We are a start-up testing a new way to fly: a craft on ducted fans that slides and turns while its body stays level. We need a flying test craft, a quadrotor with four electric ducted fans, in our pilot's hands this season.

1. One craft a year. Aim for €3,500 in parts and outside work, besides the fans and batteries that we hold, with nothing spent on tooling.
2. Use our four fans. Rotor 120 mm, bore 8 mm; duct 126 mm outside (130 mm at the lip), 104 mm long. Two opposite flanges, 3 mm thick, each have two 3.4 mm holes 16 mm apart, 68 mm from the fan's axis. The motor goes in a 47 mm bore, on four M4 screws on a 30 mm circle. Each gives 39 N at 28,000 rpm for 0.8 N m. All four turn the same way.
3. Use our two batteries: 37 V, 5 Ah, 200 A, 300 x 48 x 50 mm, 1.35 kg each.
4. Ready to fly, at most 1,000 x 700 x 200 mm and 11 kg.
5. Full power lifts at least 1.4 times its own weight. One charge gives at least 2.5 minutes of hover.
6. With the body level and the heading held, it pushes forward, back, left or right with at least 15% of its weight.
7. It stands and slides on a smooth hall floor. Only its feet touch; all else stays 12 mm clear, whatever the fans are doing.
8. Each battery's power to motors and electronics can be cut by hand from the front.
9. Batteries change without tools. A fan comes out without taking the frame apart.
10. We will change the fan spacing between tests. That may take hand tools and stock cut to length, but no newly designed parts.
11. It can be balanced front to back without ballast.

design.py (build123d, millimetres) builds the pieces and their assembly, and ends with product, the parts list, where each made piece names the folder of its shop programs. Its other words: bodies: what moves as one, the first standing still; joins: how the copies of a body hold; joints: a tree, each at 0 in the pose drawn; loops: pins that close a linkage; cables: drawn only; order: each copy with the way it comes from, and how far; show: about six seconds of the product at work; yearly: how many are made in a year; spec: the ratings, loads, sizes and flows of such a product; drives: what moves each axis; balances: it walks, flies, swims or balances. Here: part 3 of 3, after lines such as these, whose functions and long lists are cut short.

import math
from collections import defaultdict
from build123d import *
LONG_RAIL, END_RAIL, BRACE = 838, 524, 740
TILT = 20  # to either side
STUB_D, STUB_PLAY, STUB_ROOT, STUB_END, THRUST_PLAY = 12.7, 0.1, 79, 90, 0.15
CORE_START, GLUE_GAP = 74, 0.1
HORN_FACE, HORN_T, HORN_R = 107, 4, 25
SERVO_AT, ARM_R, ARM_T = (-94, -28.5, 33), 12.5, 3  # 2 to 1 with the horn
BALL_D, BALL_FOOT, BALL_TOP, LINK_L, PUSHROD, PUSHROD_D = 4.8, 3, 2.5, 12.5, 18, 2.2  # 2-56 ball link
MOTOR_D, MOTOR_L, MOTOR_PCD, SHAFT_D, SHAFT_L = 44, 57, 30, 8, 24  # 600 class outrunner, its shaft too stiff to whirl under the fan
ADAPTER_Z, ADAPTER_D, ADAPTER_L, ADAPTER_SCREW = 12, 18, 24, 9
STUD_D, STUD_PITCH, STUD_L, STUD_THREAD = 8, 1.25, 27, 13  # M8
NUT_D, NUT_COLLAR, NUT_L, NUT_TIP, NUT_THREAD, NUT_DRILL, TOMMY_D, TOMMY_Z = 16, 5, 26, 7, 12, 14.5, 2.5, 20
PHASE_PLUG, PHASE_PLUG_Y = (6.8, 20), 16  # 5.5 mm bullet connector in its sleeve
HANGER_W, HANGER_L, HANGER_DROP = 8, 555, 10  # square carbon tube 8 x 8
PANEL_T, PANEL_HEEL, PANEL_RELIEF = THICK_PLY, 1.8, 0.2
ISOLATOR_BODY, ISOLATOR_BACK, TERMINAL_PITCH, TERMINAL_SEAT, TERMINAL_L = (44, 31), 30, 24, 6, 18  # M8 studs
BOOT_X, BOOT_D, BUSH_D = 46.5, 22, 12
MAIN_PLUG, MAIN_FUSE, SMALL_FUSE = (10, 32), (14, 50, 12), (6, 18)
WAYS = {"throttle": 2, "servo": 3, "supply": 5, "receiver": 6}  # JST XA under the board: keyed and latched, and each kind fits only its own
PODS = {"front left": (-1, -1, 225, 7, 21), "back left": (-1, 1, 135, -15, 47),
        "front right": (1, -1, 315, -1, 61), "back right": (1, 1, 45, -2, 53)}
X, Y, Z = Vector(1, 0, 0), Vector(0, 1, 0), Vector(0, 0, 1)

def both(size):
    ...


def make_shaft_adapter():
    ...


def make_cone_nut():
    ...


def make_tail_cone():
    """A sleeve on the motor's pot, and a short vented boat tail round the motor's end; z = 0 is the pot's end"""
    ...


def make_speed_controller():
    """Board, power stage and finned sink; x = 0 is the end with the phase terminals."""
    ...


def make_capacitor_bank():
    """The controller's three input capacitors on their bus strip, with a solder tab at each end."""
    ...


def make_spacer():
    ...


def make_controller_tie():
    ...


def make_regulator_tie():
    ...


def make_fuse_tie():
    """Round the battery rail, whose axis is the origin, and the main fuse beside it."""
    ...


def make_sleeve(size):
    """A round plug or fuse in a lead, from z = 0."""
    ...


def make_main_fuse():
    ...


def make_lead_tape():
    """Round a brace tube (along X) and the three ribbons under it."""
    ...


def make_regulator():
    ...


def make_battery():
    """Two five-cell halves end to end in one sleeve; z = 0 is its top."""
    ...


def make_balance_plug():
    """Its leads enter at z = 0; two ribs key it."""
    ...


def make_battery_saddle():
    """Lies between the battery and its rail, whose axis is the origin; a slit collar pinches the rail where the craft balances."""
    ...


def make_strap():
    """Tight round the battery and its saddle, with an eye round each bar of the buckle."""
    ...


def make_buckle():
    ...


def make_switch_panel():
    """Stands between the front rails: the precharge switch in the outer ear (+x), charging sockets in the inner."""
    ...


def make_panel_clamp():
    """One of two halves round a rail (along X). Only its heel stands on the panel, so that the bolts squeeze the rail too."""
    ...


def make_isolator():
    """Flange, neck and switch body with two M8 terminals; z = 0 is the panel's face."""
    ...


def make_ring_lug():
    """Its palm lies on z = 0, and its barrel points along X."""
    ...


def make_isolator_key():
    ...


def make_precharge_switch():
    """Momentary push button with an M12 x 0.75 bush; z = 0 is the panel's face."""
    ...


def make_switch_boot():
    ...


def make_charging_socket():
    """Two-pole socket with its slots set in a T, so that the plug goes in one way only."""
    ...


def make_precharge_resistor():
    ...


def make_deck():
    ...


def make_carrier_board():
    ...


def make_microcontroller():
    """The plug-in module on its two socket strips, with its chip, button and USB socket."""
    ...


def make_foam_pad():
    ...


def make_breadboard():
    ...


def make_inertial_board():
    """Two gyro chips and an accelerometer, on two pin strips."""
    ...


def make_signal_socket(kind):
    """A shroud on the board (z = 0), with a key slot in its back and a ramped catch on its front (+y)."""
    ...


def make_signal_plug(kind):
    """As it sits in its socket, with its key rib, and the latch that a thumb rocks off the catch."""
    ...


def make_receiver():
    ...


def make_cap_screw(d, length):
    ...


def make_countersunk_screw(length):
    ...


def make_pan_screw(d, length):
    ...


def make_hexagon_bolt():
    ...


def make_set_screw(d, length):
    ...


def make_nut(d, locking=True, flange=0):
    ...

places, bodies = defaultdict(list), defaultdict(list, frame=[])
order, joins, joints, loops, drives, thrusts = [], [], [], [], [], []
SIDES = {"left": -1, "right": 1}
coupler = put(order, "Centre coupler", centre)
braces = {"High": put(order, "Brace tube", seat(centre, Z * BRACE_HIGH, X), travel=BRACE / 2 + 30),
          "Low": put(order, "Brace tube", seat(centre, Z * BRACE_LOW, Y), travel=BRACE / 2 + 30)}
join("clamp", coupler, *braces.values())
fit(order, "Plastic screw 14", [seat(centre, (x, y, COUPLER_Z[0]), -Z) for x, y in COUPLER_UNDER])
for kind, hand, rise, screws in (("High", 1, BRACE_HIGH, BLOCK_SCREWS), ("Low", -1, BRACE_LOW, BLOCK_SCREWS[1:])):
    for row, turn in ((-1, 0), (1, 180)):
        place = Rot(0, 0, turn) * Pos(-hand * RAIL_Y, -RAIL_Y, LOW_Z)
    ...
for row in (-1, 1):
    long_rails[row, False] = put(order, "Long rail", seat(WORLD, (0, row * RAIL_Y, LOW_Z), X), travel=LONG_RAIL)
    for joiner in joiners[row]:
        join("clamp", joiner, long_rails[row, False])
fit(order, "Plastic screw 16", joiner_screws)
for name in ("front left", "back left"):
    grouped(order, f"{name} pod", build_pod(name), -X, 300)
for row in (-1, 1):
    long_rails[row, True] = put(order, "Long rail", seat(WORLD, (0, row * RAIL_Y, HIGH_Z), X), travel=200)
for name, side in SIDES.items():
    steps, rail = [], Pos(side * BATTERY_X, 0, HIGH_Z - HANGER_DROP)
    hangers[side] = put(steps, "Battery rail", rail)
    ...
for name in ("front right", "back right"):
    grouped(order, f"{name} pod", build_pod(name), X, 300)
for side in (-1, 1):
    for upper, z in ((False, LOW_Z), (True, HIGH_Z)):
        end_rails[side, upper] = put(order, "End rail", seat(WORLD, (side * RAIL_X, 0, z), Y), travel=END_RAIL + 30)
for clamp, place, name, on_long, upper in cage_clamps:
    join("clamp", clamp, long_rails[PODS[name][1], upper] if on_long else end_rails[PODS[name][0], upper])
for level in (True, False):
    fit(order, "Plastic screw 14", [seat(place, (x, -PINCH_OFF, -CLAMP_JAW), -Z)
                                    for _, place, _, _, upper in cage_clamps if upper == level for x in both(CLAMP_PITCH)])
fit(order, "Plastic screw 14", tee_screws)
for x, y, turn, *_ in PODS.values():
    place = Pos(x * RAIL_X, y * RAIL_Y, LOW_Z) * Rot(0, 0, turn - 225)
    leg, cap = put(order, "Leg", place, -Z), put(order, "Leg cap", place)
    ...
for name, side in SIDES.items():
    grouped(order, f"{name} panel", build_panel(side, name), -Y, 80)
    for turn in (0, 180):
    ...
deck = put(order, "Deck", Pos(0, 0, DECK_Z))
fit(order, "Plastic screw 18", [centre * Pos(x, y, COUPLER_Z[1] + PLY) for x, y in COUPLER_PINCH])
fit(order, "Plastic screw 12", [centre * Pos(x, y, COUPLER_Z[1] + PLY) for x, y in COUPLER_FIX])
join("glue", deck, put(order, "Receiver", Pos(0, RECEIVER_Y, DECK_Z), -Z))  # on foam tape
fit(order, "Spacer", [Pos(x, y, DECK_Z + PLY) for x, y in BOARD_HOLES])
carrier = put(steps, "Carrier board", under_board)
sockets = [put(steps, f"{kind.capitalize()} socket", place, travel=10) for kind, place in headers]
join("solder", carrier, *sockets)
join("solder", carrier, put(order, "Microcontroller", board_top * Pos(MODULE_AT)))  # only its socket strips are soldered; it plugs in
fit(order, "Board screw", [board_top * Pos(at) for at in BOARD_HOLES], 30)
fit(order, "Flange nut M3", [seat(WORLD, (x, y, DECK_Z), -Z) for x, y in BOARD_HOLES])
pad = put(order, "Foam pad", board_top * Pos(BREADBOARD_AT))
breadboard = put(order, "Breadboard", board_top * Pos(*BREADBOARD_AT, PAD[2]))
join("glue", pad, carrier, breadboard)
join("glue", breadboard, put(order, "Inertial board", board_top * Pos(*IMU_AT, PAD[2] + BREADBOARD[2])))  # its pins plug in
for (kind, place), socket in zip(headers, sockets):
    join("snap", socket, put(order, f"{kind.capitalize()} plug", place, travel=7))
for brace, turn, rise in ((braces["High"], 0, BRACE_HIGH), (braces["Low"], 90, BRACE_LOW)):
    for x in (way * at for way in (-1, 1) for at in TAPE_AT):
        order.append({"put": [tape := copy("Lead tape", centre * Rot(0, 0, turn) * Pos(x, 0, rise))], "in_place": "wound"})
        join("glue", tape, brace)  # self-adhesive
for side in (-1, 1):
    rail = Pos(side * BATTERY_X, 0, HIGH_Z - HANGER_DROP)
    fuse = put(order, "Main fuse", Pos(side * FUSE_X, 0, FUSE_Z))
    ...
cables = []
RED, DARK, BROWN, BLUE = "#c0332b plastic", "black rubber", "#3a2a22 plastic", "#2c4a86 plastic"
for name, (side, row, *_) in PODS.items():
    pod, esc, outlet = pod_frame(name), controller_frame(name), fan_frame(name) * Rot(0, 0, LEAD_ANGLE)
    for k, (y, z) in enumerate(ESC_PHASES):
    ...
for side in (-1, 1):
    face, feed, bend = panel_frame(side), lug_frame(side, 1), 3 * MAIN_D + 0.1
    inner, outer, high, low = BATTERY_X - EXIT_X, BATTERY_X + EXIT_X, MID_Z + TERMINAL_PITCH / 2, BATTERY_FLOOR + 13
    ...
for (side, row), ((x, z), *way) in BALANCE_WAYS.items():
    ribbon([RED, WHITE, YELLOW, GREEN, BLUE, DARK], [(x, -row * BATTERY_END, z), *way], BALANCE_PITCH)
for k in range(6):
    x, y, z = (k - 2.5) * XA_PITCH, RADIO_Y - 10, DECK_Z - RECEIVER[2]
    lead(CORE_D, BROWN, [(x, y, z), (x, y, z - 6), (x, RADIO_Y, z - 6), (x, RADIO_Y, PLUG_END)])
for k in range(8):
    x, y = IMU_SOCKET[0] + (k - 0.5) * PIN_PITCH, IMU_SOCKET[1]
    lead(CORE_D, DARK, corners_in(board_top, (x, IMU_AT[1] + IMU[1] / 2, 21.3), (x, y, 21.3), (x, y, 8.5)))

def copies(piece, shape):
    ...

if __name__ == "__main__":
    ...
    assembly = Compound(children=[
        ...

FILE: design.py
        *copies("Shaft adapter", make_shaft_adapter()),  # Shaft adapter
        *copies("Cone nut", make_cone_nut()),  # Cone nut
        *copies("Tail cone", make_tail_cone()),  # Tail cone
        *copies("Speed controller", make_speed_controller()),  # Speed controller
        *copies("Capacitor bank", make_capacitor_bank()),  # Capacitor bank
        *copies("Phase plug", make_sleeve(PHASE_PLUG)),  # Phase plug
        *copies("Spacer", make_spacer()),  # Spacer
        *copies("Controller tie", make_controller_tie()),  # Controller tie
        *copies("Regulator", make_regulator()),  # Regulator
        *copies("Regulator tie", make_regulator_tie()),  # Regulator tie
        *copies("Regulator fuse", make_sleeve(SMALL_FUSE)),  # Regulator fuse
        *copies("Battery", make_battery()),  # Battery
        *copies("Balance plug", make_balance_plug()),  # Balance plug
        *copies("Battery plug", make_sleeve(MAIN_PLUG)),  # Battery plug
        *copies("Main fuse", make_main_fuse()),  # Main fuse
        *copies("Fuse tie", make_fuse_tie()),  # Fuse tie
        *copies("Charge fuse", make_sleeve(SMALL_FUSE)),  # Charge fuse
        *copies("Battery saddle", make_battery_saddle()),  # Battery saddle
        *copies("Strap", make_strap()),  # Strap
        *copies("Buckle", make_buckle()),  # Buckle
        *copies("Switch panel", make_switch_panel()),  # Switch panel
        *copies("Panel clamp", make_panel_clamp()),  # Panel clamp
        *copies("Isolator", make_isolator()),  # Isolator
        *copies("Isolator key", make_isolator_key()),  # Isolator key
        *copies("Ring lug", make_ring_lug()),  # Ring lug
        *copies("Precharge switch", make_precharge_switch()),  # Precharge switch
        *copies("Switch boot", make_switch_boot()),  # Switch boot
        *copies("Charging socket", make_charging_socket()),  # Charging socket
        *copies("Precharge resistor", make_precharge_resistor()),  # Precharge resistor
        *copies("Deck", make_deck()),  # Deck
        *copies("Carrier board", make_carrier_board()),  # Carrier board
        *copies("Microcontroller", make_microcontroller()),  # Microcontroller
        *copies("Foam pad", make_foam_pad()),  # Foam pad
        *copies("Breadboard", make_breadboard()),  # Breadboard
        *copies("Inertial board", make_inertial_board()),  # Inertial board
        *copies("Receiver", make_receiver()),  # Receiver
        *copies("Throttle socket", make_signal_socket("throttle")),  # Throttle socket
        *copies("Throttle plug", make_signal_plug("throttle")),  # Throttle plug
        *copies("Servo socket", make_signal_socket("servo")),  # Servo socket
        *copies("Servo plug", make_signal_plug("servo")),  # Servo plug
        *copies("Supply socket", make_signal_socket("supply")),  # Supply socket
        *copies("Supply plug", make_signal_plug("supply")),  # Supply plug
        *copies("Receiver socket", make_signal_socket("receiver")),  # Receiver socket
        *copies("Receiver plug", make_signal_plug("receiver")),  # Receiver plug
        *copies("Lead tape", make_lead_tape()),  # Lead tape
        *copies("Plastic screw 12", make_cap_screw(3, 12)),  # Plastic screw 12
        *copies("Plastic screw 14", make_cap_screw(3, 14)),  # Plastic screw 14
        *copies("Plastic screw 16", make_cap_screw(3, 16)),  # Plastic screw 16
        *copies("Plastic screw 18", make_cap_screw(3, 18)),  # Plastic screw 18
        *copies("Plastic screw 50", make_cap_screw(3, 50)),  # Plastic screw 50
        *copies("Sunk plastic screw 20", make_countersunk_screw(20)),  # Sunk plastic screw 20
        *copies("Sunk plastic screw 60", make_countersunk_screw(60)),  # Sunk plastic screw 60
        *copies("Cage bolt", make_countersunk_screw(16)),  # Cage bolt
        *copies("Bolt M3x20", make_cap_screw(3, 20)),  # Bolt M3x20
        *copies("Motor screw", make_cap_screw(4, 10)),  # Motor screw
        *copies("Controller screw", make_pan_screw(3, 25)),  # Controller screw
        *copies("Board screw", make_pan_screw(3, 22)),  # Board screw
        *copies("Servo screw", make_pan_screw(2.2, 9.5)),  # Servo screw
        *copies("Horn screw", make_pan_screw(2, 12)),  # Horn screw
        *copies("Arm screw", make_pan_screw(2, 8)),  # Arm screw
        *copies("Isolator bolt", make_hexagon_bolt()),  # Isolator bolt
        *copies("Adapter set screw", make_set_screw(4, 6)),  # Adapter set screw
        *copies("Jam nut", make_nut(PUSHROD_D, locking=False)),  # Jam nut
        *copies("Lock nut M2", make_nut(2)),  # Lock nut M2
        *copies("Lock nut M3", make_nut(3)),  # Lock nut M3
        *copies("Flange nut M3", make_nut(3, flange=8)),  # Flange nut M3
        *copies("Lock nut M5", make_nut(5)),  # Lock nut M5
        *copies("Lock nut M8", make_nut(8)),  # Lock nut M8
    ])


def made(piece, material, finish, **more):
    return {piece: {"folder": piece.lower().replace(" ", "_"), "material": material, "finish": finish, **more}}


def bought(name, finish, material, grams, **more):
    return {"bought": name, "finish": finish, "material": material, "grams": grams, **more}


def thread(male, d, pitch, start, end):
    return {"male": male, "d": d, "pitch": pitch, "from": start, "to": end}


def carbon(length):
    return bought(f"pultruded carbon fibre tube 6 x 4, cut to {length}", "#1b1b1d plastic", "carbon fibre", round(0.0245 * length, 1))


def plastic_screw(length, sunk=False):
    kind, finish = ("countersunk", "zinc steel") if sunk else ("cap", "blackened steel")
    return bought(f"thread-forming socket {kind} screw for plastics 3 x {length}", finish, "steel", round(0.5 + 0.045 * length, 1),
                  threads=[thread(True, 3, -1.1, [0, 0, -2 * sunk], [0, 0, -length])])


IVORY, BLACK = "#ebe7d6 plastic", "#19191c plastic"
MOTOR = "brushless outrunner motor, 600 class, 880 rpm/V, 37 V 100 A, 8 mm shaft with two set screw notches, two ball bearings"
SERVO = "standard metal gear servo 5 V 2.2 A, 0.9 N m, 0.17 s per 60 degrees, with arm"
CONTROLLER = "brushless speed controller 100 A, 5 to 12 cells, with governor and current limiter, its low-voltage cut-off switched off"
ISOLATOR = "battery isolator key switch 48 V 200 A, with detent"
BALL_LINK, CINCH = "swivel ball link 2-56", "non-slip hook-and-loop cinch strap 34 wide with buckle"
PRINTED = ["Cage clamp", "Leg", "Leg cap", "High brace joiner", "Low brace joiner", "Battery tee", "Centre coupler", "Long trunnion",
           "Short trunnion", "Pivot", "Horn pivot", "Servo bracket", "Tail cone", "Battery saddle", "Panel clamp"]
LASER_CUT = ["Cage ring", "Corner doubler", "Cage wall", "Servo wall", "Controller plate", "Switch panel", "Deck"]

product = {
    "name": "Ducted fan quadrotor",
    "yearly": 1,
    "pieces": {
        **{k: v for piece in PRINTED for k, v in made(piece, "ABS", IVORY).items()},
        **{k: v for piece in LASER_CUT for k, v in made(piece, "plywood", "plywood" if piece == "Switch panel" else "spruce").items()},
        **made("Shaft adapter", "aluminium 6061-T6", "aluminium",
               threads=[thread(True, STUD_D, STUD_PITCH, [0, 0, ADAPTER_L + STUD_L], [0, 0, ADAPTER_L + STUD_L - STUD_THREAD])]),
        **made("Cone nut", "aluminium 6061-T6", "aluminium", threads=[thread(False, STUD_D, STUD_PITCH, [0, 0, 0], [0, 0, NUT_THREAD])]),
        **made("Carrier board", "FR4", "#1f7a4d plastic"),
        **made("Glide", "acetal (POM)", "white plastic"),
        "Long rail": carbon(LONG_RAIL),
        "End rail": carbon(END_RAIL),
        "Brace tube": carbon(BRACE),
        "Short core": carbon(STUB_END - CORE_START),
        "Long core": carbon(HORN_FACE - CORE_START),
        "Battery rail": bought(f"pultruded square carbon fibre tube 8 x 8 x 1, cut to {HANGER_L}", "#2a2b2d plastic", "carbon fibre", 24),
        "Fan housing": bought("ducted fan housing 120 mm", BLACK, "PA6-GF30", 175),
        "Rotor": bought("ducted fan rotor 120 mm, four blades, balanced for 28000 rpm", "#232428 plastic", "PA6-GF30", 55),
        "Grommet": bought("oval rubber grommet for a slot 18 x 8", "black rubber", "rubber", 0.6),
        "Motor stator": bought(MOTOR, "aluminium", "aluminium", 230, threads=[
            thread(False, 4, 0.7, [x, y, 0], [x, y, -7]) for x, y, _ in (X.rotate(Axis.Z, turn) * MOTOR_PCD / 2 for turn in range(0, 360, 90))]),
        "Motor bell": bought(MOTOR, "blackened steel", "steel", 184),
        "Servo": bought(SERVO, BLACK, "PA6-GF30", 52),
        "Servo arm": bought(SERVO, "aluminium", "aluminium", 4, threads=[
            thread(False, 2, 0.4, [ARM_R, 0, HORN_FACE + SERVO_AT[0]], [ARM_R, 0, HORN_FACE + SERVO_AT[0] - ARM_T])]),
        "Link socket": bought(BALL_LINK, BLACK, "PA6", 0.3, threads=[thread(False, PUSHROD_D, 0.45, [LINK_L, 0, 0], [LINK_L - 7.5, 0, 0])]),
        "Link ball": bought(BALL_LINK, "brass", "brass", 0.4),
        "Pushrod": bought("threaded rod 2-56 UNC x 18", "zinc steel", "steel", 0.5,
                          threads=[thread(True, PUSHROD_D, 0.45, [-PUSHROD / 2, 0, 0], [PUSHROD / 2, 0, 0])]),
        "Jam nut": bought("small pattern hexagon nut 2-56 UNC", "zinc steel", "steel", 0.1, threads=[thread(False, PUSHROD_D, 0.45, [0, 0, 0], [0, 0, 1.6])]),
        "Speed controller": bought(CONTROLLER, "#1c1b1f paint", "aluminium", 120),
        "Capacitor bank": bought(CONTROLLER, "#55586e plastic", "aluminium", 15),
        "Phase plug": bought("bullet connector pair 5.5 mm 150 A, in shrink sleeve", RED, "brass", 4.5),
        "Spacer": bought("nylon spacer 6 x 3.2 x 12", "white plastic", "PA6", 0.3),
        "Controller tie": bought("cable tie 4.5 x 200", "white plastic", "PA6", 1.2, flexible=True),
        "Regulator tie": bought("cable tie 4.5 x 160", BLACK, "PA6", 1, flexible=True),
        "Fuse tie": bought("cable tie 4.5 x 120", BLACK, "PA6", 0.7, flexible=True),
        "Regulator": bought("switching regulator module, 12 to 60 V in, 5 V 3 A out, 6 A peak", BLACK, "PVC", 22),
        "Regulator fuse": bought("in-line fuse 2 A 58 V, slow, in its sleeve", BLACK, "PA6", 1),
        "Battery": bought("lithium polymer battery 37 V 5 Ah 40C, two five-cell halves, with balance leads", "#27254f plastic", "PVC", 1350),
        "Balance plug": bought("JST XH six-way plug, on the battery's balance lead", "white plastic", "PA6", 0.5),
        "Battery plug": bought("bullet connector pair 8 mm 200 A, in keyed sleeves", BLACK, "brass", 11),
        "Main fuse": bought("in-line fuse 200 A 58 V, slow, in its sleeve", BLACK, "PA6", 14),
        "Charge fuse": bought("in-line fuse 5 A 58 V, in its sleeve", BLACK, "PA6", 1),
        "Strap": bought(CINCH, "#e3c02c plastic", "fabric", 6),
        "Buckle": bought(CINCH, "white plastic", "acetal (POM)", 1),
        "Isolator": bought(ISOLATOR, BLACK, "PA6-GF30", 125, threads=[
            thread(True, 8, 1.25, [0, y, -ISOLATOR_BACK - TERMINAL_SEAT], [0, y, -ISOLATOR_BACK - TERMINAL_L]) for y in both(TERMINAL_PITCH)]),
        "Ring lug": bought("tubular cable lug 10 mm2 for M8, sleeved", BLACK, "copper", 5),
        "Isolator key": bought(ISOLATOR, "#e8473f plastic", "PA6", 10),
        "Precharge switch": bought("momentary push button, normally open, 48 V 5 A, M12 bush", BLACK, "PA6", 9, threads=[thread(True, BUSH_D, 0.75, [0, 0, -PANEL_T], [0, 0, 5])]),
        "Switch boot": bought("sealing boot with M12 x 0.75 nut", "black rubber", "rubber", 5, threads=[thread(False, BUSH_D, 0.75, [0, 0, 0], [0, 0, 6])]),
        "Charging socket": bought("two-pole T socket 50 A", "#6b3a26 plastic", "PA6", 3),
        "Precharge resistor": bought("fusible wirewound ceramic resistor 10 ohm 5 W", "white plastic", "ceramic", 5),
        "Microcontroller": bought("Arduino Nano module 5 V, on socket strips", "#39466b plastic", "FR4", 9),
        "Foam pad": bought("self-adhesive foam pad 44 x 34 x 9", "black rubber", "foam", 1),
        "Breadboard": bought("mini breadboard, self-adhesive", "white plastic", "ABS", 14),
        "Inertial board": bought("six-axis analogue inertial sensor module 3.3 V, gyros 300 degrees a second", "#b8433c plastic", "FR4", 4),
        "Receiver": bought("six-channel 2.4 GHz radio receiver 5 V, on foam tape", BLACK, "ABS", 12),
        **{f"{kind.capitalize()} socket": bought(f"JST XA header, {ways} ways, top entry, 3 A a way", "white plastic", "PA6", round(0.15 * ways, 1))
           for kind, ways in WAYS.items()},
        **{f"{kind.capitalize()} plug": bought(f"JST XA latching plug, {ways} ways, on its lead", "white plastic", "PA6", round(0.15 * ways, 1))
           for kind, ways in WAYS.items()},
        "Lead tape": bought("PVC tape 12 wide", BLACK, "PVC", 0.2, flexible=True),
        **{f"Plastic screw {length}": plastic_screw(length) for length in (12, 14, 16, 18, 50)},
        **{f"Sunk plastic screw {length}": plastic_screw(length, sunk=True) for length in (20, 60)},
        "Cage bolt": {"bought": "ISO10642 M3x16", "finish": "blackened steel"},
        "Bolt M3x20": {"bought": "ISO4762 M3x20", "finish": "blackened steel"},
        "Motor screw": {"bought": "ISO4762 M4x10", "finish": "blackened steel"},
        "Controller screw": {"bought": "ISO7045 M3x25"},
        "Board screw": {"bought": "ISO7045 M3x22"},
        "Servo screw": {"bought": "TAPPING 2.2x9.5"},
        "Horn screw": {"bought": "ISO7045 M2x12"},
        "Arm screw": {"bought": "ISO7045 M2x8"},
        "Isolator bolt": {"bought": "ISO4017 M5x20"},
        "Adapter set screw": {"bought": "ISO4026 M4x6"},
        "Lock nut M2": bought("nylon-insert nut M2", "zinc steel", "steel", 0.2, threads=[thread(False, 2, 0.4, [0, 0, 0], [0, 0, 2.5])]),
        "Flange nut M3": bought("flanged nylon-insert nut M3", "zinc steel", "steel", 0.6, threads=[thread(False, 3, 0.5, [0, 0, 0], [0, 0, 4])]),
        "Lock nut M3": {"bought": "ISO10511 M3"},
        "Lock nut M5": {"bought": "ISO7040 M5"},
        "Lock nut M8": {"bought": "ISO7040 M8"},
    },
    "bodies": bodies,
    "joins": joins,
    "joints": joints,
    "loops": loops,
    "drives": drives,
    "balances": True,
    "cables": cables,
    "order": order,
    "show": [
        {"move": {f"{name} isolator": 90 for name in SIDES}, "seconds": 0.8},
        *[{"move": {**{f"{name} spin": 720 * (k + 1) for name in PODS},
                    **{f"{name} tilt": mix(x, y) - tilt for name, (x, y, _, tilt, _) in PODS.items()}}, "seconds": 1.1, "steady": True}
          for k, mix in enumerate((lambda x, y: 0, lambda x, y: TILT, lambda x, y: -TILT, lambda x, y: TILT * y, lambda x, y: 0))],
    ],
    "spec": {"grams": 8200, "volts": 37, "loads": thrusts},
}
